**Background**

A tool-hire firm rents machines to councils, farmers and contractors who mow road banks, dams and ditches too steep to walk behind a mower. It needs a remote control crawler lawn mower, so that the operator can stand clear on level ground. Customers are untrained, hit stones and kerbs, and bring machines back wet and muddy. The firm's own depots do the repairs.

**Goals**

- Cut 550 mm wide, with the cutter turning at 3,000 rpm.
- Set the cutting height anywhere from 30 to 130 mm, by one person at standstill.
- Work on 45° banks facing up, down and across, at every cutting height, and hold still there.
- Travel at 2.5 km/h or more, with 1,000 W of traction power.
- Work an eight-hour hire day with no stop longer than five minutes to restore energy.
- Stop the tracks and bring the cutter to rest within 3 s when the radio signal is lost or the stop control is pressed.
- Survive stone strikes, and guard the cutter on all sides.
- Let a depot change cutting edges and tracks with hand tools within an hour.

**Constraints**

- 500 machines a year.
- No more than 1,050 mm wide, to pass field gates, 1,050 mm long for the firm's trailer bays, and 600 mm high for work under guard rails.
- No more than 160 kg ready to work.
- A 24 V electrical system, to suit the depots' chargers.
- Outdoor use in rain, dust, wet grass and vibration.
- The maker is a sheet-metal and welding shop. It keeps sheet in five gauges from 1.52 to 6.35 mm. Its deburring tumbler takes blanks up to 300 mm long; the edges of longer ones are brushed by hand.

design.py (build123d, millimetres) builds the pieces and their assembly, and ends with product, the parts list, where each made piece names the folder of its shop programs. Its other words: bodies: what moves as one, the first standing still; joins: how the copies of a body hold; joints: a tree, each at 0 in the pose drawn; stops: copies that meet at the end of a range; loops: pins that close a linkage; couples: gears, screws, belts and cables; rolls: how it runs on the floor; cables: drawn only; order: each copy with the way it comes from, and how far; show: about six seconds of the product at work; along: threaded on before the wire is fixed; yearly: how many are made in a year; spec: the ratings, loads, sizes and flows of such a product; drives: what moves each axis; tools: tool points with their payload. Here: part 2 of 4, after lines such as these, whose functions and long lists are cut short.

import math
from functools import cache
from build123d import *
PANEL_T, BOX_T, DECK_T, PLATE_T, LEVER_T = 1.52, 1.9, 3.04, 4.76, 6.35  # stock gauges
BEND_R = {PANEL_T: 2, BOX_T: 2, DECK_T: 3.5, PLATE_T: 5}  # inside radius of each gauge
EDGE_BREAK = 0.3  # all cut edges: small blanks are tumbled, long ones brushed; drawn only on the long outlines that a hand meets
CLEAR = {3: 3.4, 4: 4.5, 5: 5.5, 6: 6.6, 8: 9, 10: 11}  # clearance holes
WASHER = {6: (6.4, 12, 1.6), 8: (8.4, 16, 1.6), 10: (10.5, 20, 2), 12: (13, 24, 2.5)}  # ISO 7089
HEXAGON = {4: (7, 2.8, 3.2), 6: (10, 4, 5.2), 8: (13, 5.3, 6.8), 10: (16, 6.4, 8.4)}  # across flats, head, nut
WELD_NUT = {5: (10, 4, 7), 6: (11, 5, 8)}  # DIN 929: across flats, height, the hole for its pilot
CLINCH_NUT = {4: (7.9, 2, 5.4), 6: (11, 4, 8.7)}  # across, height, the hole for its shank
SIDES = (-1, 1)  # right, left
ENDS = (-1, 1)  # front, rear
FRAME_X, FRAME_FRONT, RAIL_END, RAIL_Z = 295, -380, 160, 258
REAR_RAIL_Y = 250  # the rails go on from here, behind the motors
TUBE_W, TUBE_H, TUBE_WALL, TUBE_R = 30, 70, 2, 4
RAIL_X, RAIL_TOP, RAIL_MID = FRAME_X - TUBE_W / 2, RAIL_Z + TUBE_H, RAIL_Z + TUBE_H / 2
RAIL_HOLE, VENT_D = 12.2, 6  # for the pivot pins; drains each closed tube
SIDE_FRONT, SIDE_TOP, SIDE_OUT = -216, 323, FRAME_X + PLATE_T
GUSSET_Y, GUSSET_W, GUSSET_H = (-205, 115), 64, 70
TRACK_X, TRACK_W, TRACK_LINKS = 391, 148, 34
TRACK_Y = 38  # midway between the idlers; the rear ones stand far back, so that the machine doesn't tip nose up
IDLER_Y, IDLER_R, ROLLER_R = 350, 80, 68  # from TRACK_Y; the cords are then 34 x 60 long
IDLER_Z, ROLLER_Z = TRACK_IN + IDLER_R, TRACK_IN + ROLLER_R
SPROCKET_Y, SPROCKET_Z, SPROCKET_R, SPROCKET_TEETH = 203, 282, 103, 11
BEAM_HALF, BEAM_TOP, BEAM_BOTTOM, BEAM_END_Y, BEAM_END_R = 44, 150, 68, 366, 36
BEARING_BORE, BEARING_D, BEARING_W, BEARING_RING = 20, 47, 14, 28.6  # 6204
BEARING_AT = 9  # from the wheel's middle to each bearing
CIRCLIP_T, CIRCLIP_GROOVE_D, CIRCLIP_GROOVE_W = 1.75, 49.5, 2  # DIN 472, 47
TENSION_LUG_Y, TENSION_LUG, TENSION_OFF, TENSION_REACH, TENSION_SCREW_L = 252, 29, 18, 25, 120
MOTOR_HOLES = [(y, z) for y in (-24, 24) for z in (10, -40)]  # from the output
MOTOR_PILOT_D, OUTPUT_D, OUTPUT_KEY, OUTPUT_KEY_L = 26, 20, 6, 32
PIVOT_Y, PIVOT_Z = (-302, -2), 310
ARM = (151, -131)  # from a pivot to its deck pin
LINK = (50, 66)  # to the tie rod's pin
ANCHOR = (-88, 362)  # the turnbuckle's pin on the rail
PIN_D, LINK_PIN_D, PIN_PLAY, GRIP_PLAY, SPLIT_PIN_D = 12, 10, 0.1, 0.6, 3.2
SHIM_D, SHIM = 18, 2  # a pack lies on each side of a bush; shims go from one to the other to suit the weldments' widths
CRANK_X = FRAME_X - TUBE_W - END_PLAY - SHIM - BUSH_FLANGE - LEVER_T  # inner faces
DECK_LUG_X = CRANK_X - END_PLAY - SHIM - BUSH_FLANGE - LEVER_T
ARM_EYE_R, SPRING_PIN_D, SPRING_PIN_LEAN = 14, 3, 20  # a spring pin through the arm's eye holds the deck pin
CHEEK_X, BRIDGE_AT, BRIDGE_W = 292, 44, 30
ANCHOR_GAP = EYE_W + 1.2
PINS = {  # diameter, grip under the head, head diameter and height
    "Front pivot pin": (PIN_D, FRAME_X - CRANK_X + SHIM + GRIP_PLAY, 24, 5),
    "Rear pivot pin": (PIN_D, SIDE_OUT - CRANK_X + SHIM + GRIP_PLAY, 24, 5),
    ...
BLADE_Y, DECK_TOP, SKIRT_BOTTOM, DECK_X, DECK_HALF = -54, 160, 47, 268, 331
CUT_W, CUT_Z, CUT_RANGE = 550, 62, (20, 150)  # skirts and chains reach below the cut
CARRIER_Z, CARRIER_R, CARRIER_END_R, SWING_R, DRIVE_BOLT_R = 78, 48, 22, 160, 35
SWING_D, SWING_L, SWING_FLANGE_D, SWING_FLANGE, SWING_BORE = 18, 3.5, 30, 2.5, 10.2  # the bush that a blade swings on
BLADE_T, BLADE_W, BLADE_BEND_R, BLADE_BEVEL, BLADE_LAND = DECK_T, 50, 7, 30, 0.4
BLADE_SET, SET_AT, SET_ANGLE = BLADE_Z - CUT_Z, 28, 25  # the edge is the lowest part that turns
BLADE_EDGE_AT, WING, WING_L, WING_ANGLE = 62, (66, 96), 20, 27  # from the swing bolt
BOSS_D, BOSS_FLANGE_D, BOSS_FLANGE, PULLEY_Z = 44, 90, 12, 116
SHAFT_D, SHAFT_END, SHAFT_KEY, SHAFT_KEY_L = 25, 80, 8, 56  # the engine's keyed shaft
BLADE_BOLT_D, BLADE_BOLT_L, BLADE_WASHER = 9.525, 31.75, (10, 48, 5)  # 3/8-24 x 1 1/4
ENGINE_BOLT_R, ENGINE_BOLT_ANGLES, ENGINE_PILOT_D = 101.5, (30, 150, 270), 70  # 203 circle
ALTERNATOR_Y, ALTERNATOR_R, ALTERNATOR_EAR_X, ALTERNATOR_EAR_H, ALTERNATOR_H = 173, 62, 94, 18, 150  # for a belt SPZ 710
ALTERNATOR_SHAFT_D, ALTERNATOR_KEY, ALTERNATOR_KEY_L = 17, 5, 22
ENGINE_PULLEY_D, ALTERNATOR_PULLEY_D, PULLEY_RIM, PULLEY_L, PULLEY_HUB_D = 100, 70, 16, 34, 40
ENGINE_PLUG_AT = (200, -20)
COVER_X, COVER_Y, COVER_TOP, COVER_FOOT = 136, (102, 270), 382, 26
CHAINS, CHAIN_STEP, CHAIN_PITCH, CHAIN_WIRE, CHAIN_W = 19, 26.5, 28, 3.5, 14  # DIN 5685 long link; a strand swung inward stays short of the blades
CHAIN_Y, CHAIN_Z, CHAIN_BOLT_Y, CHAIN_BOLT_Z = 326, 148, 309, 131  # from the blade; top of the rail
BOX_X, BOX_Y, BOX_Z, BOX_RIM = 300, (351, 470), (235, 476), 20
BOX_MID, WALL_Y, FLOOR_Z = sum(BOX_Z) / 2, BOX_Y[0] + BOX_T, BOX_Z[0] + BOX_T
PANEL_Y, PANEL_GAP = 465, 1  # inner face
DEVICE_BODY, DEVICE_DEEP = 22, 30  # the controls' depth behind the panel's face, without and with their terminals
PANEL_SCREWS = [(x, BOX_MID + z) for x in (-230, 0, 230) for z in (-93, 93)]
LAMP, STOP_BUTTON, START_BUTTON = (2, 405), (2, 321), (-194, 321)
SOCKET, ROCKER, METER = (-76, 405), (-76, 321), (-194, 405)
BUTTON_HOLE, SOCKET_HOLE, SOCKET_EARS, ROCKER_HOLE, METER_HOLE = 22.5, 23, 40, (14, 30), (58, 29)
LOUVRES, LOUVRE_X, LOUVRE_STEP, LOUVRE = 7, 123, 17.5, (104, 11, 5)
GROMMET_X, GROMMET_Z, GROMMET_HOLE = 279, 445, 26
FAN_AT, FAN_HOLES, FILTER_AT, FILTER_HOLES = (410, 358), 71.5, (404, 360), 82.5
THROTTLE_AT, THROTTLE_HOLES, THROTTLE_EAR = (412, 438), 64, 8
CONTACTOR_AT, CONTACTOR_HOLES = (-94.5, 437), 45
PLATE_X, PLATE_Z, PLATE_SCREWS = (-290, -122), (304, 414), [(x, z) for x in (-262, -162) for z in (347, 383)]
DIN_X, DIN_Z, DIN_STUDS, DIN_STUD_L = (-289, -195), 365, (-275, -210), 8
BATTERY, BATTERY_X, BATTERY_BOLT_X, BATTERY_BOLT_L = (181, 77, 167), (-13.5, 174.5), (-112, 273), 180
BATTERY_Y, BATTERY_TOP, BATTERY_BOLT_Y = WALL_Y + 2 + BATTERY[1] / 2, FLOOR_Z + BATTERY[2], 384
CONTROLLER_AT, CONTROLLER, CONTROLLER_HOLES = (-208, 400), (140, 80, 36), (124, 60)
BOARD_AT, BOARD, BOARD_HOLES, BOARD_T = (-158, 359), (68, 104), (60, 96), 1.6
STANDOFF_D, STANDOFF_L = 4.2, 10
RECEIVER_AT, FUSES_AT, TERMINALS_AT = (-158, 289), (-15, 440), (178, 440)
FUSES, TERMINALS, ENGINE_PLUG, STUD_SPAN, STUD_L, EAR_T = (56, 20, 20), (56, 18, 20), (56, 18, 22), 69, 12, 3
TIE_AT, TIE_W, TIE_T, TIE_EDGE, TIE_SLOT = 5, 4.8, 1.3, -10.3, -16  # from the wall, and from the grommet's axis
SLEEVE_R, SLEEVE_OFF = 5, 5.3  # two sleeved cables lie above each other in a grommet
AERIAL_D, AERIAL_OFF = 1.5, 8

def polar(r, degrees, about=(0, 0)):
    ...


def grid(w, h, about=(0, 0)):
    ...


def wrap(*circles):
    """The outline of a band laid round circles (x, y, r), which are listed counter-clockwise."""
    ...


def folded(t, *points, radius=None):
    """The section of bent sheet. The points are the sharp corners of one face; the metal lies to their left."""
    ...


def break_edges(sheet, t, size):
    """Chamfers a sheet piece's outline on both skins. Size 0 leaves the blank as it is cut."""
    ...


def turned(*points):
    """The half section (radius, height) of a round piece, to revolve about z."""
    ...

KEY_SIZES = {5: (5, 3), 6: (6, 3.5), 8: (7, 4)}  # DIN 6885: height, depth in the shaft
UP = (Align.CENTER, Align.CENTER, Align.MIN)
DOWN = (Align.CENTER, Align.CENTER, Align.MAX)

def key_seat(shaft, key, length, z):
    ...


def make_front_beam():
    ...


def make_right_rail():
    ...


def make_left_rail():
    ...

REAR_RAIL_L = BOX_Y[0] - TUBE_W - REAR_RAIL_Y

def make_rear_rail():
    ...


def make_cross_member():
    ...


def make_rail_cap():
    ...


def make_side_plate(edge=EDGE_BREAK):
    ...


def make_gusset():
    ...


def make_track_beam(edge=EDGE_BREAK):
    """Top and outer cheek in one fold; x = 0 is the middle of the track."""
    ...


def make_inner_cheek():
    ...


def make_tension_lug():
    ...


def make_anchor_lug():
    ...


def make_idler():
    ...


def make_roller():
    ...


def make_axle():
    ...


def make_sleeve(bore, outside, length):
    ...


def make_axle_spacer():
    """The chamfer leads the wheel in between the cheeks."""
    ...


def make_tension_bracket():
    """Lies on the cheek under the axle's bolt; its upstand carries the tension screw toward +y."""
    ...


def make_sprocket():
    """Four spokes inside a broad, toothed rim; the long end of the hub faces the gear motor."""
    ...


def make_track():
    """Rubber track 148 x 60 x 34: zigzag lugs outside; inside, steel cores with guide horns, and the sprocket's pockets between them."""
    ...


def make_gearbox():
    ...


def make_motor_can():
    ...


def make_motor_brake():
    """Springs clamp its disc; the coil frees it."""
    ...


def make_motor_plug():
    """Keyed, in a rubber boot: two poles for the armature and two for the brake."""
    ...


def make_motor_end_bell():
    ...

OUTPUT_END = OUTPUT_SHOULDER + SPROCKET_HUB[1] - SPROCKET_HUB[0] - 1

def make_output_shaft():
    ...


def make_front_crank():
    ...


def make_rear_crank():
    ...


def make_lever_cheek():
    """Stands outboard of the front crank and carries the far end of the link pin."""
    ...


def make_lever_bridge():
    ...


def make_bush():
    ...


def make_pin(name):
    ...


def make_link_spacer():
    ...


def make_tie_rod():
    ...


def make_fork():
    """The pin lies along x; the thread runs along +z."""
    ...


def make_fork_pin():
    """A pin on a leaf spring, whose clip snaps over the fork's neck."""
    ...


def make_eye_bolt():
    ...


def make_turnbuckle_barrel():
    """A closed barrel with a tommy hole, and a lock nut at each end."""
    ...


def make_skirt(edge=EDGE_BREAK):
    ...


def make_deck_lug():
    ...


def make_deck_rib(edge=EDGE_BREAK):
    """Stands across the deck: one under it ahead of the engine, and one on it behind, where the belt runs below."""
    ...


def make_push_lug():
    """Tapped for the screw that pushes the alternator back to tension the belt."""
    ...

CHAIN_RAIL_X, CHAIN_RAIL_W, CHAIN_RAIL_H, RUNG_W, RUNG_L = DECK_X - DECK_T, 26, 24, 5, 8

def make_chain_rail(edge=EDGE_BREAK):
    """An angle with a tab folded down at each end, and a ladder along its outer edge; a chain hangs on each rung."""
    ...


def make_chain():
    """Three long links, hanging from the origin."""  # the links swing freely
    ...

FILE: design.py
def make_blade_bush():
    """Clamped under the carrier by the swing bolt; the blade hangs free on its flange."""
    r, flange, bore = SWING_D / 2, SWING_FLANGE_D / 2, SWING_BORE / 2
    with BuildPart() as bush:
        revolve(turned((bore, -SWING_FLANGE), (flange, -SWING_FLANGE), (flange, 0), (r, 0), (r, SWING_L - 0.3), (r - 0.3, SWING_L), (bore, SWING_L)), Axis.Z)
    return bush.part


def make_blade():
    """Flies out along x from its swing bolt, and folds back from a stone. The edge leads toward -y; a wing behind it lifts the grass."""
    half, tip, sole = BLADE_W / 2, CUT_W / 2 - SWING_R, -BLADE_SET
    foot, heel = SET_AT + BLADE_SET / math.tan(math.radians(SET_ANGLE)), (half + 4, sole)
    with BuildPart() as blade:
        extrude(Plane.XZ * folded(BLADE_T, (-half - 1, 0), (SET_AT, 0), (foot, sole), (tip + 1, sole), radius=BLADE_BEND_R), half + 1, both=True)
        with BuildSketch():
            with Locations((-SWING_R, 0)):
                Circle(CUT_W / 2)
            with Locations((-half, 0)):
                RectangleRounded(2 * tip, BLADE_W, half - 1, align=(Align.MIN, Align.CENTER), mode=Mode.INTERSECT)
            Circle(SWING_D / 2 + 0.2, mode=Mode.SUBTRACT)
        extrude(amount=2 * BLADE_SET, both=True, mode=Mode.INTERSECT)
        extrude(Plane.YZ.offset(WING[0]) * folded(BLADE_T, (0, sole), heel, polar(WING_L, WING_ANGLE, heel), radius=BLADE_BEND_R), WING[1] - WING[0])
        with BuildSketch(Plane.YZ.offset(BLADE_EDGE_AT)):
            Polygon((-half, sole + BLADE_LAND), polar(10, BLADE_BEVEL, (-half, sole + BLADE_LAND)), (-half, 0), align=None)
        extrude(amount=tip, mode=Mode.SUBTRACT)
    return blade.part


# ---------------------------------------------------------------- engine and alternator (bought)
# The engine's origin is on its crankshaft, in the face that lies on the deck; the cylinder points forward.
COWL_Z, SHOULDER_Z, CROWN_Z, FAN_ROOM_R = 185, 224, 266, 86
GRIP_AT, BRAKE_SOLENOID_AT, TANK_Z = (-66, 114), (80, 100), 140
FUEL_CAP_AT, DIPSTICK_AT, STARTER_AT, VALVE_COVER_AT = (92, 112), (-118, 22), (112, 22), (36, -226, 100)
BOOT_LEAN, BOOT_NOTCH = 17, 16  # the plug's boot leans back past the heat shield, clear of the front beam at the lowest cut
SHAFT_SHOULDER = PULLEY_Z + PULLEY_L - DECK_TOP
SHAFT_KEY_AT = (SHAFT_SHOULDER + SHAFT_END - DECK_TOP) / 2


def smooth_outline(z, front, rear, *half):
    """A closed curve at height z, alike on both sides of the y axis."""
    with BuildSketch(Plane.XY.offset(z)) as outline:
        with BuildLine():
            Spline((0, front), *half, (0, rear), *[(-x, y) for x, y in half[::-1]], periodic=True)
        make_face()
    return outline.sketch


def top_cover_room():
    """What the black top cover takes out of the cowl: a keyhole from above, and the nose right through."""
    with BuildPart() as room:
        with BuildSketch(Plane.XY.offset(COWL_Z)):
            Circle(92)
            Polygon((-84, -30), (-64, -120), (-42, -220), (42, -220), (64, -120), (84, -30), align=None)
        extrude(amount=CROWN_Z - COWL_Z)
        with Locations((0, -190, COWL_Z)):
            Box(200, 300, 28, align=(Align.CENTER, Align.MIN, Align.MIN), mode=Mode.SUBTRACT)
    return room.part


def make_engine_cowl():
    skirt = [(48, -212), (91, -182), (117, -130), (129, -60), (135, 10), (141, 80), (128, 130), (70, 148)]
    shoulder = [(43, -200), (82, -172), (107, -124), (119, -58), (125, 10), (131, 78), (120, 122), (66, 139)]
    dome = [(42, -168), (82, -128), (106, -66), (114, 0), (99, 60), (57, 100)]
    swell = [(36, -140), (73, -110), (98, -58), (107, 0), (93, 58), (55, 97)]
    crown = [(28, -100), (58, -84), (82, -48), (94, 0), (81, 50), (48, 82)]
    with BuildPart() as cowl:
        loft([smooth_outline(COWL_Z, -217, 151, *skirt), smooth_outline(SHOULDER_Z - 9, -217, 151, *skirt), smooth_outline(SHOULDER_Z, -205, 142, *shoulder)], ruled=True)
        loft([smooth_outline(SHOULDER_Z - 2, -178, 120, *dome), smooth_outline(241, -149, 110, *swell), smooth_outline(254, -106, 95, *crown)])
        with BuildSketch(Plane.XY.offset(SHOULDER_Z - 2)):
            with Locations((0, 106)):
                SlotOverall(244, 60)
        extrude(amount=10, taper=20)  # the tank's top
        with BuildSketch(Plane.XY.offset(COWL_Z)):
            with Locations((DIPSTICK_AT[0] - 42, DIPSTICK_AT[1])):
                Circle(40)
        extrude(amount=60, mode=Mode.SUBTRACT)  # finger room over the dipstick
        with Locations((*GRIP_AT, SHOULDER_Z + 8)):
            Cone(30, 46, 26, align=UP, mode=Mode.SUBTRACT)  # and round the starter's grip
        add(top_cover_room(), mode=Mode.SUBTRACT)
        Cylinder(FAN_ROOM_R, CROWN_Z, align=UP, mode=Mode.SUBTRACT)
    return cowl.part


def make_engine_top_cover():
    slope = [(-92, CROWN_Z - 5), (-150, 247), (-205, 227), (-220, 216)]
    with BuildPart() as cover:
        with BuildSketch(Plane.YZ):
            Polygon((100, COWL_Z), (100, CROWN_Z - 5), *slope, (-220, COWL_Z), align=None)
        extrude(amount=100, both=True)
        add(top_cover_room(), mode=Mode.INTERSECT)
        revolve(turned((0, CROWN_Z - 6), (91, CROWN_Z - 6), (87, CROWN_Z), (0, CROWN_Z)), Axis.Z)
        Cylinder(FAN_ROOM_R - 2, CROWN_Z - 4, align=UP, mode=Mode.SUBTRACT)
        revolve(turned((0, CROWN_Z), (35, CROWN_Z), (33, CROWN_Z + 2), (28, CROWN_Z + 2), (27, CROWN_Z + 1), (0, CROWN_Z + 1)), Axis.Z)  # badge
        with BuildPart(mode=Mode.SUBTRACT):  # a seam round the nose's inner panel
            with BuildSketch(Plane.XY.offset(COWL_Z)):
                add(wrap((0, -170, 36), (0, -60, 72)))
                add(wrap((0, -170, 33.5), (0, -60, 69.5)), mode=Mode.SUBTRACT)
            extrude(amount=CROWN_Z - COWL_Z)
            with BuildSketch(Plane.YZ):
                Polygon(*[(y, z - 2) for y, z in slope], *[(y, z + 1) for y, z in slope[::-1]], align=None)
            extrude(amount=100, both=True, mode=Mode.INTERSECT)
        ramp = Plane((0, *slope[1]), x_dir=(1, 0, 0), z_dir=(0, slope[1][1] - slope[0][1], slope[0][0] - slope[1][0]))
        with BuildSketch(ramp):
            for s in SIDES:
                for k in range(4):
                    with Locations((s * (39 - 2.5 * k), 24 - 15 * k)):
                        SlotOverall(30 - 2 * k, 6, rotation=s * 15)
                with Locations((s * 46, 44)):
                    Circle(5)
                with Locations((s * 15, 0)):
                    SlotOverall(108, 3, rotation=90 - s * 3)
        extrude(amount=7, both=True, mode=Mode.SUBTRACT)  # gills, screw wells and the two creases
        with BuildSketch(Plane.XY.offset(CROWN_Z + 1), mode=Mode.PRIVATE) as mesh:
            with Locations(*[p for p in HexLocations(4.8, 21, 19).local_locations if 41 < p.position.length < 79]):
                RegularPolygon(4, 6)
        add(Compound([Solid.extrude(face, (0, 0, -6)) for face in mesh.sketch.faces()]), mode=Mode.SUBTRACT)  # the fan's grille
    return cover.part


def make_crankcase():
    x, y, z = VALVE_COVER_AT
    with BuildPart() as case:
        Cylinder(ENGINE_PILOT_D / 2, 8, align=DOWN)
        with BuildSketch():
            Circle(88)
            with Locations(*[polar(ENGINE_BOLT_R - 10, a) for a in ENGINE_BOLT_ANGLES]):
                Circle(24)
        extrude(amount=22)
        revolve(turned((0, 22), (84, 22), (84, 128), (100, 140), (100, COWL_Z), (FAN_ROOM_R, COWL_Z), (FAN_ROOM_R, 145), (0, 145)), Axis.Z)
        with BuildSketch(Plane.XZ.offset(60)):
            with Locations((x - 14, z)):
                RectangleRounded(84, 84, 20)
        extrude(amount=-y - 60)  # cylinder and head
        with Locations(*[(x - 14, -100 - 11 * k, z) for k in range(10)]):
            Box(116, 3, 112)  # cooling fins
        with Locations((x - 6, y + 12, z + 30)), GridLocations(11, 0, 6, 1):
            Box(3, 24, 30, align=UP)  # and on the head
        with Locations((0, -140, z + 56)):
            Box(110, 100, COWL_Z - z - 56, align=UP)  # air duct
        with Locations((x + 44, -165, z), (x - 66, -165, z)):
            Cylinder(20, 40, rotation=(0, 90, 0))  # carburettor and exhaust port
        with Locations((x + 64, -165, z - 26)):
            Cylinder(19, 50)  # float bowl
        with Locations((*DIPSTICK_AT, 60)):
            Cylinder(11, 90, align=UP)
            Box(50, 22, 22, align=(Align.MIN, Align.CENTER, Align.MIN))
        with Locations((0, 104, TANK_Z)):
            Box(220, 70, COWL_Z - TANK_Z, align=UP)  # lower half of the tank
        with Locations((*STARTER_AT, 128)):
            Cylinder(34, 30, align=UP)
        with Locations((0, 0, 145)):
            Cylinder(FAN_ROOM_R, COWL_Z, align=UP, mode=Mode.SUBTRACT)
        Hole(15.05)
        with Locations(*[polar(ENGINE_BOLT_R, a) for a in ENGINE_BOLT_ANGLES]):
            Cylinder(4, 22, align=UP, mode=Mode.SUBTRACT)
    return case.part


def make_crankshaft():
    """With its flywheel and cooling fan."""
    r, end = SHAFT_D / 2 - 0.015, SHAFT_END - DECK_TOP
    with BuildPart() as shaft:
        revolve(turned((BLADE_BOLT_D / 2, end), (r - 1, end), (r, end + 1), (r, SHAFT_SHOULDER), (15, SHAFT_SHOULDER), (15, 145.1), (22, 145.1), (22, 150),
                       (80, 150), (80, 180), (30, 180), (30, 235), (0, 235), (0, end + 30), (BLADE_BOLT_D / 2, end + 30)), Axis.Z)
        with Locations((0, 0, 180)), PolarLocations(62, 12):
            Box(34, 3, 28, align=UP)
        add(key_seat(SHAFT_D, SHAFT_KEY, SHAFT_KEY_L, SHAFT_KEY_AT), mode=Mode.SUBTRACT)
    return shaft.part


def make_valve_cover():
    x, y, z = VALVE_COVER_AT
    with BuildPart() as cover:
        with BuildSketch(Plane.XZ.offset(-y)):
            with Locations((x, z)):
                RectangleRounded(96, 108, 20)
        extrude(amount=4)
        with BuildSketch(Plane.XZ.offset(4 - y)):
            with Locations((x, z)):
                RectangleRounded(72, 88, 24)
        extrude(amount=15, taper=12)
        fillet(cover.edges().group_by(Axis.Y)[0], 5)
        with BuildSketch(Plane.XZ.offset(4 - y)):
            with Locations(*grid(74, 86, (x, z))):
                RegularPolygon(5, 6)
        extrude(amount=5)
    return cover.part


def make_plug_cap():
    x, y, z = VALVE_COVER_AT
    with BuildPart() as cap:
        with Locations((x - 55, y, z + 14)):
            Cylinder(6.5, 18, rotation=(90, 0, 0), align=UP)
        with Locations(Location((x - 57, y - 18, z + 4), (-BOOT_LEAN, 0, 0))):
            Cylinder(7.5, 66, align=UP)
        fillet(cap.edges().filter_by(GeomType.CIRCLE).sort_by(Axis.Z)[-1], 5)
    return cap.part


def make_heat_shield():
    """Between the muffler and the head, with its bolt."""
    x, y, z = VALVE_COVER_AT
    left, top = x - 50, z + 66
    with BuildPart() as shield:
        with BuildSketch(Plane.XZ.offset(-y)):
            Polygon((left, z + 24), (left, z + 29), (left - BOOT_NOTCH, z + 29), (left - BOOT_NOTCH, top), (left - 60, top), (left - 67, top - 7),
                    (left - 67, z + 47), (left - 35, z + 47), (left - 35, z + 24), align=None)
        extrude(amount=2)
        with Locations((left - 60, y, top - 2)):
            Box(60 - BOOT_NOTCH, 28, 2, align=Align.MIN)
        with Locations(Plane((left - 42, y - 2, top - 10), z_dir=(0, -1, 0))):
            Cylinder(8, 1.5, align=UP)
            add(hexagon(10, 6))
    return shield.part


def make_muffler():
    """In its heat shield, which has a step and a boss on top, and slots in front."""
    right = VALVE_COVER_AT[0] - 86
    with BuildPart() as muffler:
        with Locations((right - 57, -189, 34)):
            Box(114, 110, 109, align=UP)
        fillet(muffler.edges(), 8)
        with BuildSketch(Plane.XY.offset(143)):
            with Locations((right - 54, -189)):
                RectangleRounded(88, 90, 8)
        extrude(amount=3, taper=45)
        with Locations((right - 44, -186, 146)):
            Cone(30, 24, 10, align=UP)
        with BuildSketch(Plane.XZ.offset(244)):
            with Locations((right - 57, 76)), GridLocations(42, 14, 2, 5):
                SlotOverall(34, 6)
        extrude(amount=-4, mode=Mode.SUBTRACT)
    return muffler.part


def make_air_box():
    left = VALVE_COVER_AT[0] + 83
    with BuildPart() as box:
        with Locations((left + 42, -158, 60)):
            Box(84, 150, 122, align=UP)
        chamfer(box.edges().group_by(Axis.Z)[-1], 16)
        fillet(box.edges().filter_by(Axis.Z), 8)
        with BuildSketch(Plane.YZ.offset(left + 44)):
            with Locations((-158, 121)):
                RectangleRounded(156, 128, 26)
        extrude(amount=7)  # the lid's rim
        with Locations((left + 34, -158, 182)):
            Box(4, 112, 6, align=UP)  # the hook rail
        with Locations(*[(left + 46, -158 + d, 182) for d in (-34, 34)]):
            Box(30, 20, 7, align=UP)  # the lid's two clips, between their ribs
            with GridLocations(0, 24, 1, 2):
                Box(33, 2.5, 10, align=UP)
    return box.part


def make_fuel_cap():
    with BuildPart() as cap:
        with Locations((*FUEL_CAP_AT, SHOULDER_Z + 8)):
            Cylinder(27, 24, align=UP)
        chamfer(cap.edges().group_by(Axis.Z)[-1], 3)
        with Locations((*FUEL_CAP_AT, SHOULDER_Z + 8)), PolarLocations(29, 12):
            Cylinder(4, 24, align=UP, mode=Mode.SUBTRACT)
    return cap.part


def make_dipstick():
    with BuildPart() as stick:
        with Locations((*DIPSTICK_AT, 150)):
            Cylinder(15, 12, align=UP)
            Box(6, 28, 26, align=UP)
    return stick.part


def make_starter_grip():
    """A bowed bar on a stem; it leans down toward its outer end."""
    seat = Location((*GRIP_AT, SHOULDER_Z + 8), (0, 0, -6))
    with BuildPart() as grip:
        for along, high, deep in ((-34, 11, 15), (-18, 20, 18), (0, 26, 19), (18, 29, 18), (34, 29, 15)):
            with BuildSketch(Plane(seat * Location((along, 0, high), (0, 76, 0)))):
                RectangleRounded(deep - 3, deep, 5)
        loft()
        with Locations(seat):
            Cone(6, 8, 24, align=UP)
    return grip.part


def make_brake_solenoid():
    """Holds off the flywheel's brake, whose spring also earths the ignition."""
    with BuildPart() as solenoid:
        with Locations((*BRAKE_SOLENOID_AT, TANK_Z)):
            Cylinder(15, 50, align=DOWN)
    return solenoid.part


def make_starter_motor():
    """With its solenoid."""
    with BuildPart() as starter:
        with Locations((STARTER_AT[0] + 4, STARTER_AT[1], 128)):
            Cylinder(30, 90, align=DOWN)
        with Locations((STARTER_AT[0] + 36, STARTER_AT[1], 120)):
            Box(30, 34, 40, align=DOWN)
    return starter.part


def make_alternator():
    """With its rectifier and regulator on top."""
    with BuildPart() as case:
        with BuildSketch():
            Circle(ALTERNATOR_R)
            RectangleRounded(2 * ALTERNATOR_EAR_X + 28, 36, 5)
        extrude(amount=ALTERNATOR_EAR_H)
        Cylinder(ALTERNATOR_R - 4, ALTERNATOR_H - 25, align=UP)
        with Locations((0, 0, ALTERNATOR_EAR_H)), PolarLocations(ALTERNATOR_R - 3, 20, start_angle=9):
            Box(6, 4, ALTERNATOR_H - 50, align=UP)
        Cylinder(42, ALTERNATOR_H, align=UP)
        with GridLocations(2 * ALTERNATOR_EAR_X, 0, 2, 1):
            Hole(CLEAR[8] / 2)
        Cylinder(11.05, 60, align=UP, mode=Mode.SUBTRACT)
    return case.part


def make_alternator_plug():
    """Keyed, with two poles; it passes the cover's grommet hole."""
    with BuildPart() as plug:
        Box(20, 12, 14, align=UP)
        chamfer(plug.edges().filter_by(Axis.Z).group_by(Axis.X)[0], 3)
    return plug.part


ALTERNATOR_KEY_AT = SHAFT_SHOULDER - PULLEY_L / 2


def make_alternator_shaft():
    r, end = ALTERNATOR_SHAFT_D / 2 - 0.015, SHAFT_SHOULDER - PULLEY_L + 1
    with BuildPart() as shaft:
        revolve(turned((3, end), (r - 1, end), (r, end + 1), (r, SHAFT_SHOULDER), (11, SHAFT_SHOULDER), (11, 60), (0, 60), (0, end + 18), (3, end + 18)), Axis.Z)
        add(key_seat(ALTERNATOR_SHAFT_D, ALTERNATOR_KEY, ALTERNATOR_KEY_L, ALTERNATOR_KEY_AT), mode=Mode.SUBTRACT)
    return shaft.part


# ---------------------------------------------------------------- control box
def make_box_shell(edge=EDGE_BREAK):
    (front, rear), (bottom, top) = BOX_Y, BOX_Z
    section = folded(BOX_T, (rear, top - BOX_RIM), (rear, top), (front, top), (front, bottom), (rear, bottom), (rear, bottom + BOX_RIM))
    with BuildPart() as shell:
        extrude(Plane.YZ * section, BOX_X, both=True)
        with BuildSketch(Plane.XZ.offset(-WALL_Y)):
            with Locations(*[(s * GROMMET_X, GROMMET_Z) for s in SIDES]):
                Circle(GROMMET_HOLE / 2)
            with Locations(*wall_screws(), *PLATE_SCREWS):
                Circle(CLEAR[4] / 2)
            with Locations(FUSES_AT, TERMINALS_AT), GridLocations(STUD_SPAN, 0, 2, 1):
                Circle(2)
        extrude(amount=BOX_T, mode=Mode.SUBTRACT)
        with BuildSketch(Plane.XY.offset(bottom)):
            with Locations(*grid(*CONTROLLER_HOLES, CONTROLLER_AT)):
                Circle(CLEAR[4] / 2)
            with Locations(*[(x, BATTERY_BOLT_Y) for x in BATTERY_BOLT_X]):
                Circle(CLEAR[6] / 2)
            with Locations(*[(s * (BOX_X - 25), rear - 22) for s in SIDES]):
                Circle(VENT_D / 2)
        extrude(amount=BOX_T, mode=Mode.SUBTRACT)
        break_edges(shell, BOX_T, edge)
    return shell.part


def wall_screws():
    return [(CONTACTOR_AT[0] + s * CONTACTOR_HOLES / 2, CONTACTOR_AT[1]) for s in SIDES]


def make_box_end(s, holes):
    """Sits inside the shell's end; its flange continues the rim round the panel."""
    inside, corner = BOX_Z[1] - BOX_Z[0] - 2 * BOX_T, BEND_R[BOX_T] + BOX_T
    line = [(s * BOX_X, WALL_Y), (s * BOX_X, BOX_Y[1]), (s * (BOX_X - BOX_RIM), BOX_Y[1])]
    with BuildPart() as end:
        extrude(Plane.XY.offset(BOX_MID) * folded(BOX_T, *line[::s]), inside / 2, both=True)
        fillet(end.edges().filter_by(Axis.X).group_by(Axis.Y)[0], BEND_R[BOX_T])
        with Locations(*[(s * BOX_X, BOX_Y[1], z) for z in BOX_Z]):
            Box(4 * BOX_RIM, 2 * corner, 2 * BOX_RIM + 0.6, mode=Mode.SUBTRACT)
        extrude(Plane.YZ.offset(s * BOX_X) * holes, BOX_T, both=True, mode=Mode.SUBTRACT)
    return end.part


def make_filter_end():
    with BuildSketch() as holes:
        with Locations(FILTER_AT):
            Circle(38)
        with Locations(*grid(FILTER_HOLES, FILTER_HOLES, FILTER_AT)):
            Circle(CLINCH_NUT[4][2] / 2)
    return make_box_end(-1, holes.sketch)


def throttle_screws():
    return [(THROTTLE_AT[0] + e * THROTTLE_HOLES / 2, THROTTLE_AT[1]) for e in ENDS]


def make_fan_end():
    with BuildSketch() as holes:
        with Locations(FAN_AT), PolarLocations(0, 12):
            Polygon((14, -2), (38, -7), (38, 7), (14, 2), align=None)
        with Locations(*grid(FAN_HOLES, FAN_HOLES, FAN_AT)):
            Circle(CLEAR[4] / 2)
        with Locations(*throttle_screws()):
            Circle(CLINCH_NUT[4][2] / 2)
    return make_box_end(1, holes.sketch)


def make_panel_seat():
    """A ring behind the rim, with weld nuts for the panel's screws."""
    w, h = 2 * (BOX_X - BOX_T), BOX_Z[1] - BOX_Z[0] - 2 * BOX_T
    screws = [(x, z - BOX_MID) for x, z in PANEL_SCREWS]
    with BuildPart() as seat:
        with BuildSketch():
            Rectangle(w, h)
            RectangleRounded(w - 52, h - 48, 6, mode=Mode.SUBTRACT)
            with Locations(*screws):
                Circle(7.5)
                Circle(WELD_NUT[5][2] / 2, mode=Mode.SUBTRACT)
        extrude(amount=BOX_T)
    return seat.part


PANEL_SIZE = (2 * (BOX_X - BOX_RIM - PANEL_GAP), BOX_Z[1] - BOX_Z[0] - 2 * (BOX_RIM + PANEL_GAP))


def on_panel(x, z):
    """A place of the product in the panel's own plane, as seen from behind."""
    return -x, z - BOX_MID

def louvre_places():
    return [(-LOUVRE_X, (k - (LOUVRES - 1) / 2) * LOUVRE_STEP) for k in range(LOUVRES)]


def socket_screws():
    return [(SOCKET[0] + s * SOCKET_EARS / 2, SOCKET[1]) for s in SIDES]


def make_panel():
    long, wide, high = LOUVRE
    with BuildPart() as hood:
        with BuildSketch(Plane.YZ):
            Polygon((-wide / 2, 0), (wide / 2, 0), (-wide / 2, high), align=None)
        extrude(amount=long / 2, both=True)
        with BuildSketch(Plane.XZ):
            Trapezoid(long, high + 1, 45, align=(Align.CENTER, Align.MIN))
        extrude(amount=wide, both=True, mode=Mode.INTERSECT)
        hollow = hood.part
        chamfer(hood.faces().sort_by(Axis.Y)[0].edges().sort_by(Axis.Z)[1:], EDGE_BREAK)  # the lip
    with BuildPart() as panel:
        with BuildSketch():
            Rectangle(*PANEL_SIZE)
            for places, d in (([LAMP, STOP_BUTTON, START_BUTTON], BUTTON_HOLE), ([SOCKET], SOCKET_HOLE), (socket_screws(), CLEAR[4]), (PANEL_SCREWS, CLEAR[5])):
                with Locations(*[on_panel(*p) for p in places]):
                    Circle(d / 2, mode=Mode.SUBTRACT)
            for place, size in ((ROCKER, ROCKER_HOLE), (METER, METER_HOLE)):
                with Locations(on_panel(*place)):
                    Rectangle(*size, mode=Mode.SUBTRACT)
        extrude(amount=PANEL_T)
        break_edges(panel, PANEL_T, EDGE_BREAK)
        with Locations(*[(*p, PANEL_T) for p in louvre_places()]):
            add(hood.part)
        with Locations(*louvre_places()):
            add(hollow, mode=Mode.SUBTRACT)
    return panel.part


def make_battery_bar():
    """An angle on the batteries' front half, clear of their terminals and of the controls; it is bolted from under the box."""
    with BuildPart() as bar:
        section = folded(BOX_T, (-12, 0), (15, 0), (15, 13))
        extrude(Plane.YZ.offset(BATTERY_BOLT_X[0] - 9) * section, BATTERY_BOLT_X[1] - BATTERY_BOLT_X[0] + 18)
        with Locations(*[(x, 0) for x in BATTERY_BOLT_X]):
            Hole(CLINCH_NUT[6][2] / 2)
    return bar.part


def make_battery_stop():
    """Welded to the box's floor; it holds the batteries from behind and at both ends."""
    rear = BATTERY_Y + BATTERY[1] / 2 + 0.2 - BATTERY_BOLT_Y
    with BuildPart() as stop:
        with BuildSketch():
            with Locations((sum(BATTERY_BOLT_X) / 2, rear + 10)):
                RectangleRounded(BATTERY_BOLT_X[1] - BATTERY_BOLT_X[0] + 18, rear + 20, 3, align=(Align.CENTER, Align.MAX))
            with Locations((sum(BATTERY_X) / 2, rear)):
                Rectangle(BATTERY_X[1] - BATTERY_X[0] + BATTERY[0] + 0.4, BATTERY[1], align=(Align.CENTER, Align.MAX), mode=Mode.SUBTRACT)
            with Locations(*[(x, 0) for x in BATTERY_BOLT_X]):
                Circle(CLEAR[6] / 2, mode=Mode.SUBTRACT)
        extrude(amount=PLATE_T)
    return stop.part


def make_mounting_plate():
    """Carries the breakers' rail and the board, which are wired and tested on the bench."""
    with BuildPart() as plate:
        with BuildSketch():
            with Locations((sum(PLATE_X) / 2, sum(PLATE_Z) / 2)):
                RectangleRounded(PLATE_X[1] - PLATE_X[0], PLATE_Z[1] - PLATE_Z[0], 4)
            for places, d in ((PLATE_SCREWS, CLINCH_NUT[4][2]), (grid(*BOARD_HOLES, BOARD_AT), STANDOFF_D), ([(x, DIN_Z) for x in DIN_STUDS], 4)):
                with Locations(*places):
                    Circle(d / 2, mode=Mode.SUBTRACT)
        extrude(amount=BOX_T)
    return plate.part


def make_cable_anchor():
    """Stands on the wall under a grommet; the cables are tied down on its edge."""
    end, foot, clear = TIE_AT + TIE_W + 4, TIE_SLOT - 13, -GROMMET_HOLE / 2 - 3
    with BuildPart() as anchor:
        with BuildSketch():
            Polygon((0, foot), (end, TIE_SLOT - 7), (end, TIE_EDGE), (TIE_AT - 1, TIE_EDGE), (2.5, clear), (0, clear), align=None)
            with Locations((TIE_AT + TIE_W / 2, TIE_SLOT)):
                Rectangle(TIE_W + 0.8, 3.2, align=(Align.CENTER, Align.MAX), mode=Mode.SUBTRACT)
        extrude(amount=DECK_T)
    return anchor.part


def make_control_board():
    with BuildPart() as board:
        with BuildSketch():
            Rectangle(*BOARD)
            with GridLocations(*BOARD_HOLES, 2, 2):
                Circle(1.6, mode=Mode.SUBTRACT)
        extrude(amount=BOARD_T)
    return board.part


# ---------------------------------------------------------------- electrical parts (bought)
# Each stands on z = 0, the face that it is mounted by.
TERMINAL_X, TERMINAL_Y, TERMINAL_SUNK, TERMINAL_STEP = 78, 26, 6, 11


def make_battery():
    """A flag terminal stands in each rear corner; its bolt is driven through the box's opening."""
    with BuildPart() as battery:
        Box(*BATTERY, align=UP)
        fillet(battery.edges().filter_by(Axis.Z), 4)
        with Locations(*[(s * TERMINAL_X, TERMINAL_Y, BATTERY[2] - TERMINAL_SUNK) for s in SIDES]):
            Box(26, 26, 16, mode=Mode.SUBTRACT)
            with Locations((0, -5, -1.5)):
                Box(12, 2, 14)
            Cylinder(4.5, 9, rotation=(90, 0, 0))
    return battery.part


def make_foam(size):
    with BuildPart() as pad:
        Box(*size, align=(Align.MIN, Align.CENTER, Align.CENTER))
    return pad.part


def make_motor_controller():
    long, wide, high = CONTROLLER
    with BuildPart() as controller:
        Box(long, wide, 14, align=UP)
        Box(long - 40, wide, high, align=UP)
        with Locations((0, 0, 14)), GridLocations(long - 20, 18, 2, 4):
            Box(14, 14, 10, align=UP)  # terminals
        with Locations((0, 0, high)), GridLocations(8, 0, 11, 1):
            Box(4, wide, 6, align=DOWN, mode=Mode.SUBTRACT)
        with GridLocations(*CONTROLLER_HOLES, 2, 2):
            Cylinder(2, 10, align=UP, mode=Mode.SUBTRACT)
    return controller.part


def make_contactor():
    with BuildPart() as contactor:
        with BuildSketch():
            SlotCenterToCenter(CONTACTOR_HOLES, 12)
            with GridLocations(CONTACTOR_HOLES, 0, 2, 1):
                Circle(CLEAR[4] / 2, mode=Mode.SUBTRACT)
        extrude(amount=2)
        Box(30, 40, 42, align=UP)
        with Locations((0, 0, 42)), GridLocations(0, 22, 1, 2):
            Cylinder(5, 8, align=UP)
    return contactor.part


def make_din_rail():
    """Top hat 35 x 7.5, EN 60715."""
    half = [(13.5, 0), (13.5, 6.5), (17.5, 6.5), (17.5, 7.5), (12.5, 7.5), (12.5, 1)]
    with BuildPart() as rail:
        with BuildSketch(Plane.YZ.offset(DIN_X[0])):
            Polygon(*half, *[(-y, z) for y, z in half[::-1]], align=None)
        extrude(amount=DIN_X[1] - DIN_X[0])
        with Locations(*[(x, 0) for x in DIN_STUDS]):
            Hole(CLEAR[4] / 2)
    return rail.part


def rail_foot(tall, deep):
    """The side of a unit that snaps on the top-hat rail."""
    half = [(0, 7.5), (17.5, 7.5), (17.5, 6.5), (16.9, 6.5), (17.5, 4), (tall / 2, 4), (tall / 2, deep)]
    with BuildSketch(Plane.YZ) as side:
        Polygon(*half[1:], *[(-y, z) for y, z in half[:0:-1]], align=None)
    return side.sketch


def make_breaker(wide):
    with BuildPart() as breaker:
        extrude(rail_foot(80, 50), wide / 2, both=True)
        with Locations((0, 0, 50)):
            Box(wide, 45, 18, align=UP)
            with Locations((0, 6, 18)):
                Box(12, 8, 8, align=UP)
    return breaker.part


def make_distribution_block():
    with BuildPart() as block:
        extrude(rail_foot(66, 48), 22, both=True)
        with Locations((0, 0, 48)), GridLocations(22, 13, 2, 4):
            Cylinder(3.5, 6, align=DOWN, mode=Mode.SUBTRACT)
    return block.part


def make_receiver():
    with BuildPart() as receiver:
        Box(47, 26, 15, align=UP)
        fillet(receiver.edges().filter_by(Axis.Z), 3)
    return receiver.part


def make_eared_block(size):
    with BuildPart() as block:
        with BuildSketch():
            SlotCenterToCenter(STUD_SPAN, 11)
            with GridLocations(STUD_SPAN, 0, 2, 1):
                Circle(CLEAR[4] / 2, mode=Mode.SUBTRACT)
        extrude(amount=EAR_T)
        Box(*size, align=UP)
    return block.part


def make_engine_plug():
    """A keyed socket with its plug, where the engine's cable parts from the deck."""
    with BuildPart() as plug:
        add(make_eared_block(ENGINE_PLUG))
        with Locations((0, ENGINE_PLUG[1] / 2, 8)):
            Box(12, 6, 14, align=UP)  # latch
    return plug.part


def make_terminal_strip():
    """Takes the bare ends of the engine's cable, which pass the grommet."""
    with BuildPart() as strip:
        add(make_eared_block(TERMINALS))
        with Locations((0, 0, TERMINALS[2])), GridLocations(TERMINAL_STEP, 0, 4, 1):
            Box(1.5, TERMINALS[1], 2, align=UP)
    return strip.part


def make_fuse_holder():
    """With its cover."""
    with BuildPart() as holder:
        add(make_eared_block(FUSES))
        chamfer(holder.edges().group_by(Axis.Z)[-1], 2)
    return holder.part


def make_cable_tie(top):
    """Drawn tight round the anchor's bridge and the cables, of which the upper one lies at height `top`."""
    loop = lambda t: wrap(*[(s * DECK_T / 2, TIE_SLOT + 0.3, 0.3 + t) for s in SIDES], (0.01, -SLEEVE_OFF, SLEEVE_R + t),
                          *([(0, top, SLEEVE_R + t), (-0.01, -SLEEVE_OFF, SLEEVE_R + t)] if top > 0 else []))
    with BuildPart() as tie:
        with BuildSketch():
            add(loop(TIE_T))
            with Locations((0, top + SLEEVE_R)):
                Rectangle(6, 5, align=(Align.CENTER, Align.MIN))
            add(loop(0), mode=Mode.SUBTRACT)
        extrude(amount=TIE_W)
    return tie.part


def make_fan():
    with BuildPart() as fan:
        with BuildSketch():
            RectangleRounded(80, 80, 4)
            Circle(38, mode=Mode.SUBTRACT)
            Circle(15)
            with PolarLocations(26, 7):
                Rectangle(30, 7, rotation=25)
            with GridLocations(FAN_HOLES, FAN_HOLES, 2, 2):
                Circle(2, mode=Mode.SUBTRACT)
        extrude(amount=15)
    return fan.part


def make_filter():
    with BuildPart() as guard:
        with BuildSketch():
            RectangleRounded(94, 94, 4)
            with GridLocations(FILTER_HOLES, FILTER_HOLES, 2, 2):
                Circle(CLEAR[4] / 2, mode=Mode.SUBTRACT)
            with GridLocations(6, 6, 12, 12):
                Rectangle(4.6, 4.6, mode=Mode.SUBTRACT)
        extrude(amount=4)
        with Locations((0, 0, 4)):
            Box(73, 73, 2, align=DOWN, mode=Mode.SUBTRACT)
    return guard.part


def make_grommet(wall, *holes):
    """Closed by a membrane, which grips each cable (x, y, diameter) that is pushed through it."""
    r = GROMMET_HOLE / 2
    with BuildPart() as grommet:
        revolve(turned((0, 0), (r - 2, 0), (r - 2, -2), (r + 2, -2), (r + 2, 0), (r, 0), (r, wall), (r + 2, wall), (r + 1, wall + 2), (r - 2, wall + 2),
                       (r - 2, wall), (0, wall)), Axis.Z)
        for *place, d in holes:
            with Locations(tuple(place)):
                Hole(d / 2)
    return grommet.part


def terminal_lugs():
    """Behind a control's body; the leads come from the side, on flag receptacles."""
    with BuildPart() as lugs:
        with Locations((0, 0, -DEVICE_BODY)), GridLocations(0, 7, 1, 2):
            Box(10, 4, DEVICE_DEEP - DEVICE_BODY, align=DOWN)
    return lugs.part


def make_panel_device(front, rim):
    """The short body of a 22 mm lamp or button, threaded M22 x 1 for its ring nut."""
    with BuildPart() as device:
        revolve(turned((0, -DEVICE_BODY), (11, -DEVICE_BODY), (11, 0), (14.5, 0), (14.5, front - 1.5),
                       (13, front), (rim, front), (rim, front - 3), (0, front - 3)), Axis.Z)
        add(terminal_lugs())
    return device.part


def make_lens(radius, high):
    with BuildPart() as lens:
        Cylinder(radius, high, align=UP)
        fillet(lens.edges().group_by(Axis.Z)[-1], high / 3)
    return lens.part


def make_snap_in(hole, flange, deep):
    """The body of a unit that snaps into a rectangular hole of the panel."""
    with BuildPart() as unit:
        Box(*flange, 2.5, align=UP)
        Box(hole[0] - 0.2, hole[1] - 0.2, deep, align=DOWN)
        with Locations((0, 0, -PANEL_T)):
            Box(hole[0] / 2, hole[1] + 1, 2, align=DOWN)
    return unit.part


def make_meter():
    with BuildPart() as meter:
        add(make_snap_in(METER_HOLE, (62, 33), 20))
        with Locations((0, 3, 2.5)):
            Box(48, 16, 0.8, align=DOWN, mode=Mode.SUBTRACT)
        with Locations((10, -11, 2.5)), GridLocations(12, 0, 2, 1):
            Cylinder(2, 1, align=UP)
    return meter.part


def make_switch_body():
    with BuildPart() as body:
        add([make_snap_in(ROCKER_HOLE, (18, 35), DEVICE_BODY), terminal_lugs()])
    return body.part


def make_rocker():
    with BuildPart() as rocker:
        with BuildSketch(Plane.YZ):
            Polygon((-11, 2.5), (11, 2.5), (11, 8), (0, 5), (-11, 4), align=None)
        extrude(amount=5.5, both=True)
    return rocker.part


def make_socket():
    with BuildPart() as socket:
        with BuildSketch():
            add(wrap((-SOCKET_EARS / 2, 0, 5), (0, 0, 14)))
            add(wrap((SOCKET_EARS / 2, 0, 5), (0, 0, 14)))
            with GridLocations(SOCKET_EARS, 0, 2, 1):
                Circle(CLEAR[4] / 2, mode=Mode.SUBTRACT)
        extrude(amount=3)
        Cylinder(SOCKET_HOLE / 2 - 0.2, DEVICE_BODY, align=DOWN)
        add(terminal_lugs())
        Box(25, 24, 9, align=UP)  # its cap
        with Locations((0, 14, 0)):
            Box(16, 6, 7, align=UP)
    return socket.part


THROTTLE_LEAN, THROTTLE_OUTLET, THROTTLE_SLOT = 28, 205, (9, 13)


def make_throttle_housing():
    with BuildPart() as housing:
        with BuildSketch():
            SlotCenterToCenter(THROTTLE_HOLES, 14)
        extrude(amount=THROTTLE_EAR)
        revolve(turned((0, 0), (26, 0), (27, 22), (20, 30), (0, 32)), Axis.Z)
        with Locations((0, 0, 26)), GridLocations(0, 30, 1, 2):
            Box(24, 5, 16, align=UP)
        with Locations(Rot(0, 0, THROTTLE_OUTLET)), Locations((22, 0, 16)):
            Cylinder(5, 22, rotation=(0, 90, 0))
        with BuildSketch(Plane.XY.offset(THROTTLE_SLOT[0])):
            Circle(12.2)
            Polygon((0, -10), (50, 14), (50, 40), (-30, 40), (-12, 0), align=None)
            Circle(4, mode=Mode.SUBTRACT)
        extrude(amount=THROTTLE_SLOT[1] - THROTTLE_SLOT[0], mode=Mode.SUBTRACT)
        with GridLocations(THROTTLE_HOLES, 0, 2, 1):
            Cylinder(CLEAR[4] / 2, THROTTLE_EAR, align=UP, mode=Mode.SUBTRACT)
    return housing.part


def make_throttle_lever():
    mid = sum(THROTTLE_SLOT) / 2
    with BuildPart() as lever:
        with BuildSketch(Plane.XY.offset(THROTTLE_SLOT[0])):
            Circle(12)
            Rectangle(10, 60, align=(Align.CENTER, Align.MIN))
            Circle(4.05, mode=Mode.SUBTRACT)
        extrude(amount=THROTTLE_SLOT[1] - THROTTLE_SLOT[0])
        with BuildSketch(Plane.YZ):
            Polygon((54, mid - 5), (82, mid - 10), (82, mid + 10), (54, mid + 5), align=None)
        extrude(amount=5.5, both=True)
        with Locations((0, 84, mid)):
            Cylinder(7, 54)
        fillet(lever.edges().group_by(Axis.Z)[0] + lever.edges().group_by(Axis.Z)[-1], 3)
    return lever.part


# ---------------------------------------------------------------- standard parts
def hexagon(flats, high):
    with BuildPart() as prism:
        with BuildSketch():
            RegularPolygon(flats / 2, 6, major_radius=False)
        extrude(amount=high)
        revolve(turned((0, 0), (flats / 2, 0), (0.6 * flats, 0.07 * flats), (0.6 * flats, high - 0.07 * flats), (flats / 2, high), (0, high)), Axis.Z, mode=Mode.INTERSECT)
    return prism.part


@cache
def make_bolt(d, length, head=None):
    with BuildPart() as bolt:
        add(hexagon(*(head or HEXAGON[d][:2])))
        Cylinder(d / 2, length, align=DOWN)
        chamfer(bolt.edges().group_by(Axis.Z)[0], 0.5)
    return bolt.part


@cache
def make_pan_screw(d, length):
    head, high = {3: (5.6, 2.4), 4: (8, 3.1), 5: (9.5, 3.7)}[d]
    with BuildPart() as screw:
        Cylinder(head / 2, high, align=UP)
        fillet(screw.edges().group_by(Axis.Z)[-1], 0.55 * high)
        Cylinder(d / 2, length, align=DOWN)
        with Locations((0, 0, high)), PolarLocations(0, 2, angular_range=180):
            Box(d, d / 5, high / 2, align=DOWN, mode=Mode.SUBTRACT)
    return screw.part


@cache
def make_nut(d, insert=0, high=None):
    flats, high = HEXAGON[d][0], high or HEXAGON[d][2]
    with BuildPart() as nut:
        add(hexagon(flats, high))
        if insert:
            with Locations((0, 0, high)):
                Cone(0.47 * flats, 0.4 * flats, insert, align=UP)
        Hole(d / 2)
    return nut.part


@cache
def make_weld_nut(d):
    flats, high, pilot = WELD_NUT[d]
    with BuildPart() as nut:
        with BuildSketch():
            RegularPolygon(flats / 2, 6, major_radius=False)
        extrude(amount=high)
        Cylinder(pilot / 2 - 0.02, 0.7, align=DOWN)
        Cylinder(d / 2, 3 * high, mode=Mode.SUBTRACT)
    return nut.part


@cache
def make_clinch_nut(d):
    across, high, shank = CLINCH_NUT[d]
    with BuildPart() as nut:
        Cylinder(across / 2, high, align=UP)
        Cylinder(shank / 2, 0.9, align=DOWN)
        Hole(d / 2)
    return nut.part


def make_cup_square_bolt(length):
    """M8, ISO 8678."""
    with BuildPart() as bolt:
        Cylinder(9, 4, align=UP)
        fillet(bolt.edges().group_by(Axis.Z)[-1], 3.5)
        Box(8.4, 8.4, 2.8, align=DOWN)
        Cylinder(4, length, align=DOWN)
    return bolt.part


@cache
def make_washer(d):
    return make_sleeve(*WASHER[d])


def make_stud(d, length):
    with BuildPart() as stud:
        Cylinder(d / 2, length, align=DOWN)
    return stud.part


def make_sheet_stud(length):
    with BuildPart() as stud:
        Cylinder(2, length, align=UP)
        chamfer(stud.edges().group_by(Axis.Z)[-1], 0.45)
    return stud.part


def make_key(key, length):
    with BuildPart() as feather:
        with BuildSketch(Plane.YZ):
            SlotOverall(length, key, rotation=90)
        extrude(amount=KEY_SIZES[key][0])
    return feather.part


def make_circlip():
    with BuildPart() as clip:
        with BuildSketch():
            Circle(CIRCLIP_GROOVE_D / 2)
            with Locations((1, 0)):
                Circle(CIRCLIP_GROOVE_D / 2 - 3.4, mode=Mode.SUBTRACT)
            with Locations(*[polar(21, s * 17) for s in SIDES]):
                Circle(3.4)
                Circle(1.25, mode=Mode.SUBTRACT)
            Rectangle(CIRCLIP_GROOVE_D, 7, align=(Align.MIN, Align.CENTER), mode=Mode.SUBTRACT)
        extrude(amount=CIRCLIP_T)
    return clip.part


def make_split_pin(d):
    """Along x, for a pin of that diameter, with its legs spread."""
    r, eye, root = 1.45, 2.9, d / 2 + 0.2
    with BuildPart() as pin:
        with BuildSketch():
            half = [(root + 1, 0), (root + 8, 7), (root + 7, 8), (root, r), (-root - 1, r)]
            Polygon(*half, *[(x, -y) for x, y in half[:0:-1]], align=None)
            with Locations((0.5 - root - eye, 0)):
                Circle(eye)
                Circle(eye - r, mode=Mode.SUBTRACT)
        extrude(amount=0.6, both=True)
        Cylinder(r + 0.05, 2 * root, rotation=(0, 90, 0))
    return pin.part


# ---------------------------------------------------------------- places
X, Y, Z = Vector(1, 0, 0), Vector(0, 1, 0), Vector(0, 0, 1)


def at(x, y, z, up=Z, x_dir=None):
    return Location(Plane((x, y, z), x_dir=x_dir or (Y if abs(Vector(up).X) > 0.5 else X), z_dir=up))


def up_by(place, *heights):
    return place * Pos(0, 0, sum(heights))


def flat(s, inner, t, y=0, z=0):
    """A plate that stands along the machine, its inner face `inner` from the middle on side s."""
    return at(inner if s > 0 else -inner - t, y, z, X)


def on_wall(x, z, off=0):
    return at(x, WALL_Y + off, z, Y, -X)


def on_plate(x, z, off=0):
    return on_wall(x, z, BOX_T + off)


def on_face(x, z, off=0):
    return at(x, PANEL_Y + PANEL_T + off, z, Y, -X)


def turn(s):
    return Rot(0, 0, 90 - 90 * s)


CORNERS = [(s, e) for s in SIDES for e in ENDS]
WHEELS = [(s * TRACK_X, TRACK_Y + e * IDLER_Y, IDLER_Z) for s, e in CORNERS] + [(s * TRACK_X, TRACK_Y, ROLLER_Z) for s in SIDES]
WHEEL_NAMES = ["right front idler", "right rear idler", "left front idler", "left rear idler", "right roller", "left roller"]
HUB_FACES = [at(*wheel, k * X) for wheel in WHEELS for k in SIDES]
TENSIONERS = [at(s * TRACK_X + k * BEAM_HALF, TRACK_Y + e * IDLER_Y, IDLER_Z, k * X, e * k * Z) for s, e in CORNERS for k in SIDES]
LUG_REACH = IDLER_Y - TENSION_LUG_Y
LUG_FACES = [place * at(0, LUG_REACH + (1 + k) * PLATE_T / 2, TENSION_OFF, k * Y) for place in TENSIONERS for k in SIDES]
AXLE_ENDS = [up_by(face, BEAM_HALF, DECK_T if i < 8 else 0) for i, face in enumerate(HUB_FACES)]
MOTORS = [at(s * SIDE_OUT, SPROCKET_Y, SPROCKET_Z, s * X, s * Y) for s in SIDES]
MOTOR_BOLTS = [motor * at(*hole, -PLATE_T, -Z) for motor in MOTORS for hole in MOTOR_HOLES]
SPROCKET_FACES = [up_by(motor, OUTPUT_END + 1) for motor in MOTORS]

PIVOTS = [(s, y) for s in SIDES for y in PIVOT_Y]
DECK_PIN_Z, LINK_Z = PIVOT_Z + ARM[1], PIVOT_Z + LINK[1]
LINK_Y = [y + LINK[0] for y in PIVOT_Y]
BUCKLE_WAY = Vector(0, LINK_Y[0] - ANCHOR[0], LINK_Z - ANCHOR[1]).normalized()
BUCKLE_MID = ((LINK_Y[0] + ANCHOR[0]) / 2, (LINK_Z + ANCHOR[1]) / 2)
SPRING_PIN_AXIS = Vector(0, *polar(1, SPRING_PIN_LEAN))
PIN_PLACES = {
    "Front pivot pin": [at(s * FRAME_X, PIVOT_Y[0], PIVOT_Z, s * X, -Z) for s in SIDES],
    "Rear pivot pin": [at(s * SIDE_OUT, PIVOT_Y[1], PIVOT_Z, s * X, -Z) for s in SIDES],
    "Deck pin": [at(s * (CRANK_X - PINS["Deck pin"][1]), y + ARM[0], DECK_PIN_Z, -s * X, SPRING_PIN_AXIS) for s, y in PIVOTS],
    "Link pin": [at(s * (CHEEK_X + LEVER_T), LINK_Y[0], LINK_Z, s * X, -Z) for s in SIDES],
    "Clevis pin": [at(s * (RAIL_X - ANCHOR_GAP / 2 - PLATE_T), *ANCHOR, -s * X) for s in SIDES],
}
PINNED = [(name, k + 1, place) for name, places in PIN_PLACES.items() for k, place in enumerate(places)]
PIVOT_PINS, DECK_PINS, LINK_PINS = PINNED[:4], PINNED[4:8], PINNED[8:]
BUSH_FACES = [at(s * (CRANK_X + LEVER_T), y, PIVOT_Z, s * X) for y in PIVOT_Y for s in SIDES]  # in the order of their pins
BUSH_FACES += [at(s * (DECK_LUG_X + LEVER_T), y + ARM[0], DECK_PIN_Z, s * X) for s, y in PIVOTS]

DECK = Pos(0, BLADE_Y, DECK_TOP)
ALTERNATOR = Pos(0, ALTERNATOR_Y, DECK_TOP)
CHAIN_RAILS = [Pos(0, BLADE_Y + e * CHAIN_BOLT_Y, CHAIN_Z) * turn(-e) for e in ENDS]
CHAIN_BOLTS = [at(s * DECK_X, BLADE_Y + e * CHAIN_BOLT_Y, CHAIN_BOLT_Z, s * X) for e in ENDS for s in SIDES]
CHAIN_EYE = CHAIN_W / 2 - CHAIN_WIRE
CHAIN_LIFT = CHAIN_EYE - math.sqrt(CHAIN_EYE**2 - RUNG_W**2 / 4)  # a link rests on its rung's corners
ENGINE_BOLTS = [DECK * at(*polar(ENGINE_BOLT_R, a), -DECK_T, -Z) for a in ENGINE_BOLT_ANGLES]
EARS = [s * ALTERNATOR_EAR_X for s in SIDES]
PUSH_SCREW_L = 45
CARRIER_FACE = at(0, BLADE_Y, CARRIER_Z, -Z)
SWINGS = [Pos(s * SWING_R, BLADE_Y, 0) * turn(s) for s in SIDES]
ENGINE_PLUG_PLACE = at(*ENGINE_PLUG_AT, DECK_TOP, Z, Y)
BLOCK_EARS = [place * Pos(s * STUD_SPAN / 2, 0, 0) for place in (on_wall(*FUSES_AT), on_wall(*TERMINALS_AT), ENGINE_PLUG_PLACE) for s in SIDES]
THROTTLE = at(BOX_X, *THROTTLE_AT, X)
FILTER_SCREWS = grid(FILTER_HOLES, FILTER_HOLES, FILTER_AT)
COVER_GROMMET = (-COVER_X + 30, COVER_Y[1], COVER_TOP - PANEL_T - 50)
CABLE_WAYS = [*[on_wall(s * GROMMET_X, GROMMET_Z) for s in SIDES], up_by(at(*COVER_GROMMET, -Y), PANEL_T)]

if __name__ == "__main__":
    side_plate, gusset, beam, cheek, cap = make_side_plate(), make_gusset(), make_track_beam(), make_inner_cheek(), make_rail_cap()
    tension_lug, anchor_lug, bracket, tension_screw = make_tension_lug(), make_anchor_lug(), make_tension_bracket(), make_stud(8, TENSION_SCREW_L)
    idler, roller, axle, spacer, circlip = make_idler(), make_roller(), make_axle(), make_axle_spacer(), make_circlip()
    inner_ring, outer_ring = make_sleeve(BEARING_BORE, BEARING_RING, BEARING_W), make_sleeve(BEARING_RING + 0.2, BEARING_D, BEARING_W)
    track, sprocket, gearbox, can, bell, output = make_track(), make_sprocket(), make_gearbox(), make_motor_can(), make_motor_end_bell(), make_output_shaft()
    brake, motor_plug, rear_rail = make_motor_brake(), make_motor_plug(), make_rear_rail()
    output_key, end_washer = make_key(OUTPUT_KEY, OUTPUT_KEY_L), make_sleeve(9, 28, 3)
    front_crank, rear_crank, lever_cheek, bridge, bush = make_front_crank(), make_rear_crank(), make_lever_cheek(), make_lever_bridge(), make_bush()
    pins, link_spacer = {name: make_pin(name) for name in PINS}, make_link_spacer()
    pivot_split_pin, link_split_pin = make_split_pin(PIN_D), make_split_pin(LINK_PIN_D)
    shim, spring_pin = make_sleeve(PIN_D + 0.1, SHIM_D, SHIM), make_sleeve(1.8, SPRING_PIN_D, 2 * ARM_EYE_R)
    fork, fork_pin, tie_rod, eye_bolt, barrel = make_fork(), make_fork_pin(), make_tie_rod(), make_eye_bolt(), make_turnbuckle_barrel()
    skirt, deck_lug, push_lug, chain_rail, chain = make_skirt(), make_deck_lug(), make_push_lug(), make_chain_rail(), make_chain()
    rib, blade, blade_bush, alternator_bolt = make_deck_rib(), make_blade(), make_blade_bush(), make_cup_square_bolt(35)
    battery, standoff, cable_anchor = make_battery(), make_sleeve(3, STANDOFF_D, STANDOFF_L), make_cable_anchor()
    button, button_cap, ring_nut = make_panel_device(12, 11), make_lens(10.5, 4), make_sleeve(22, 28, 5)
    lower_sleeve, upper_sleeve = [(0, s * SLEEVE_OFF, 2 * SLEEVE_R) for s in SIDES]
    grommet = make_grommet(BOX_T, lower_sleeve, upper_sleeve, (-AERIAL_OFF, 0, AERIAL_D))
    rail_stud, block_stud = make_sheet_stud(DIN_STUD_L), make_sheet_stud(STUD_L)

    assembly = Compound(children=[
        Pos(0, FRAME_FRONT + TUBE_W / 2, RAIL_MID) * make_front_beam(),  # Front beam-1
        Pos(-RAIL_X, 0, RAIL_MID) * make_right_rail(),  # Right rail-1
        Pos(RAIL_X, 0, RAIL_MID) * make_left_rail(),  # Left rail-1
        Pos(0, BOX_Y[0] - TUBE_W / 2, RAIL_MID) * make_cross_member(),  # Cross member-1
        *[Pos(s * RAIL_X, REAR_RAIL_Y + REAR_RAIL_L / 2, RAIL_MID) * rear_rail for s in SIDES],  # Rear rail
        *[at(s * RAIL_X, y, RAIL_MID, way) * cap for y, way in ((RAIL_END, Y), (REAR_RAIL_Y, -Y)) for s in SIDES],  # Rail cap
        *[flat(s, RAIL_X + k * (ANCHOR_GAP + PLATE_T) / 2 - PLATE_T / 2, PLATE_T, ANCHOR[0], RAIL_TOP) * anchor_lug for s, k in CORNERS],  # Anchor lug
        *[flat(s, FRAME_X, PLATE_T) * side_plate for s in SIDES],  # Side plate
        *[at(s * SIDE_OUT, y + s * PLATE_T / 2, BEAM_TOP, -s * Y, s * X) * gusset for s in SIDES for y in GUSSET_Y],  # Gusset
        *[Pos(s * TRACK_X, TRACK_Y, 0) * turn(s) * beam for s in SIDES],  # Track beam
        *[flat(s, TRACK_X - BEAM_HALF, PLATE_T, TRACK_Y) * cheek for s in SIDES],  # Inner cheek
        *[place * at(0, LUG_REACH + PLATE_T, 0, -Y) * tension_lug for place in TENSIONERS],  # Tension lug
        *[place * bracket for place in TENSIONERS],  # Tension bracket
        *[place * at(0, TENSION_REACH - DECK_T, TENSION_OFF, -Y) * tension_screw for place in TENSIONERS],  # Tension screw
        *[face * make_washer(8) for face in LUG_FACES],  # Tension washer
        *[up_by(face, WASHER[8][2]) * make_nut(8) for face in LUG_FACES],  # Tension nut
        *[at(*wheel, X) * idler for wheel in WHEELS[:4]],  # Idler
        *[at(*wheel, X) * roller for wheel in WHEELS[4:]],  # Roller
        *[at(*wheel, X) * axle for wheel in WHEELS],  # Axle
        *[up_by(face, BEARING_AT) * inner_ring for face in HUB_FACES],  # Bearing 2RS inner ring
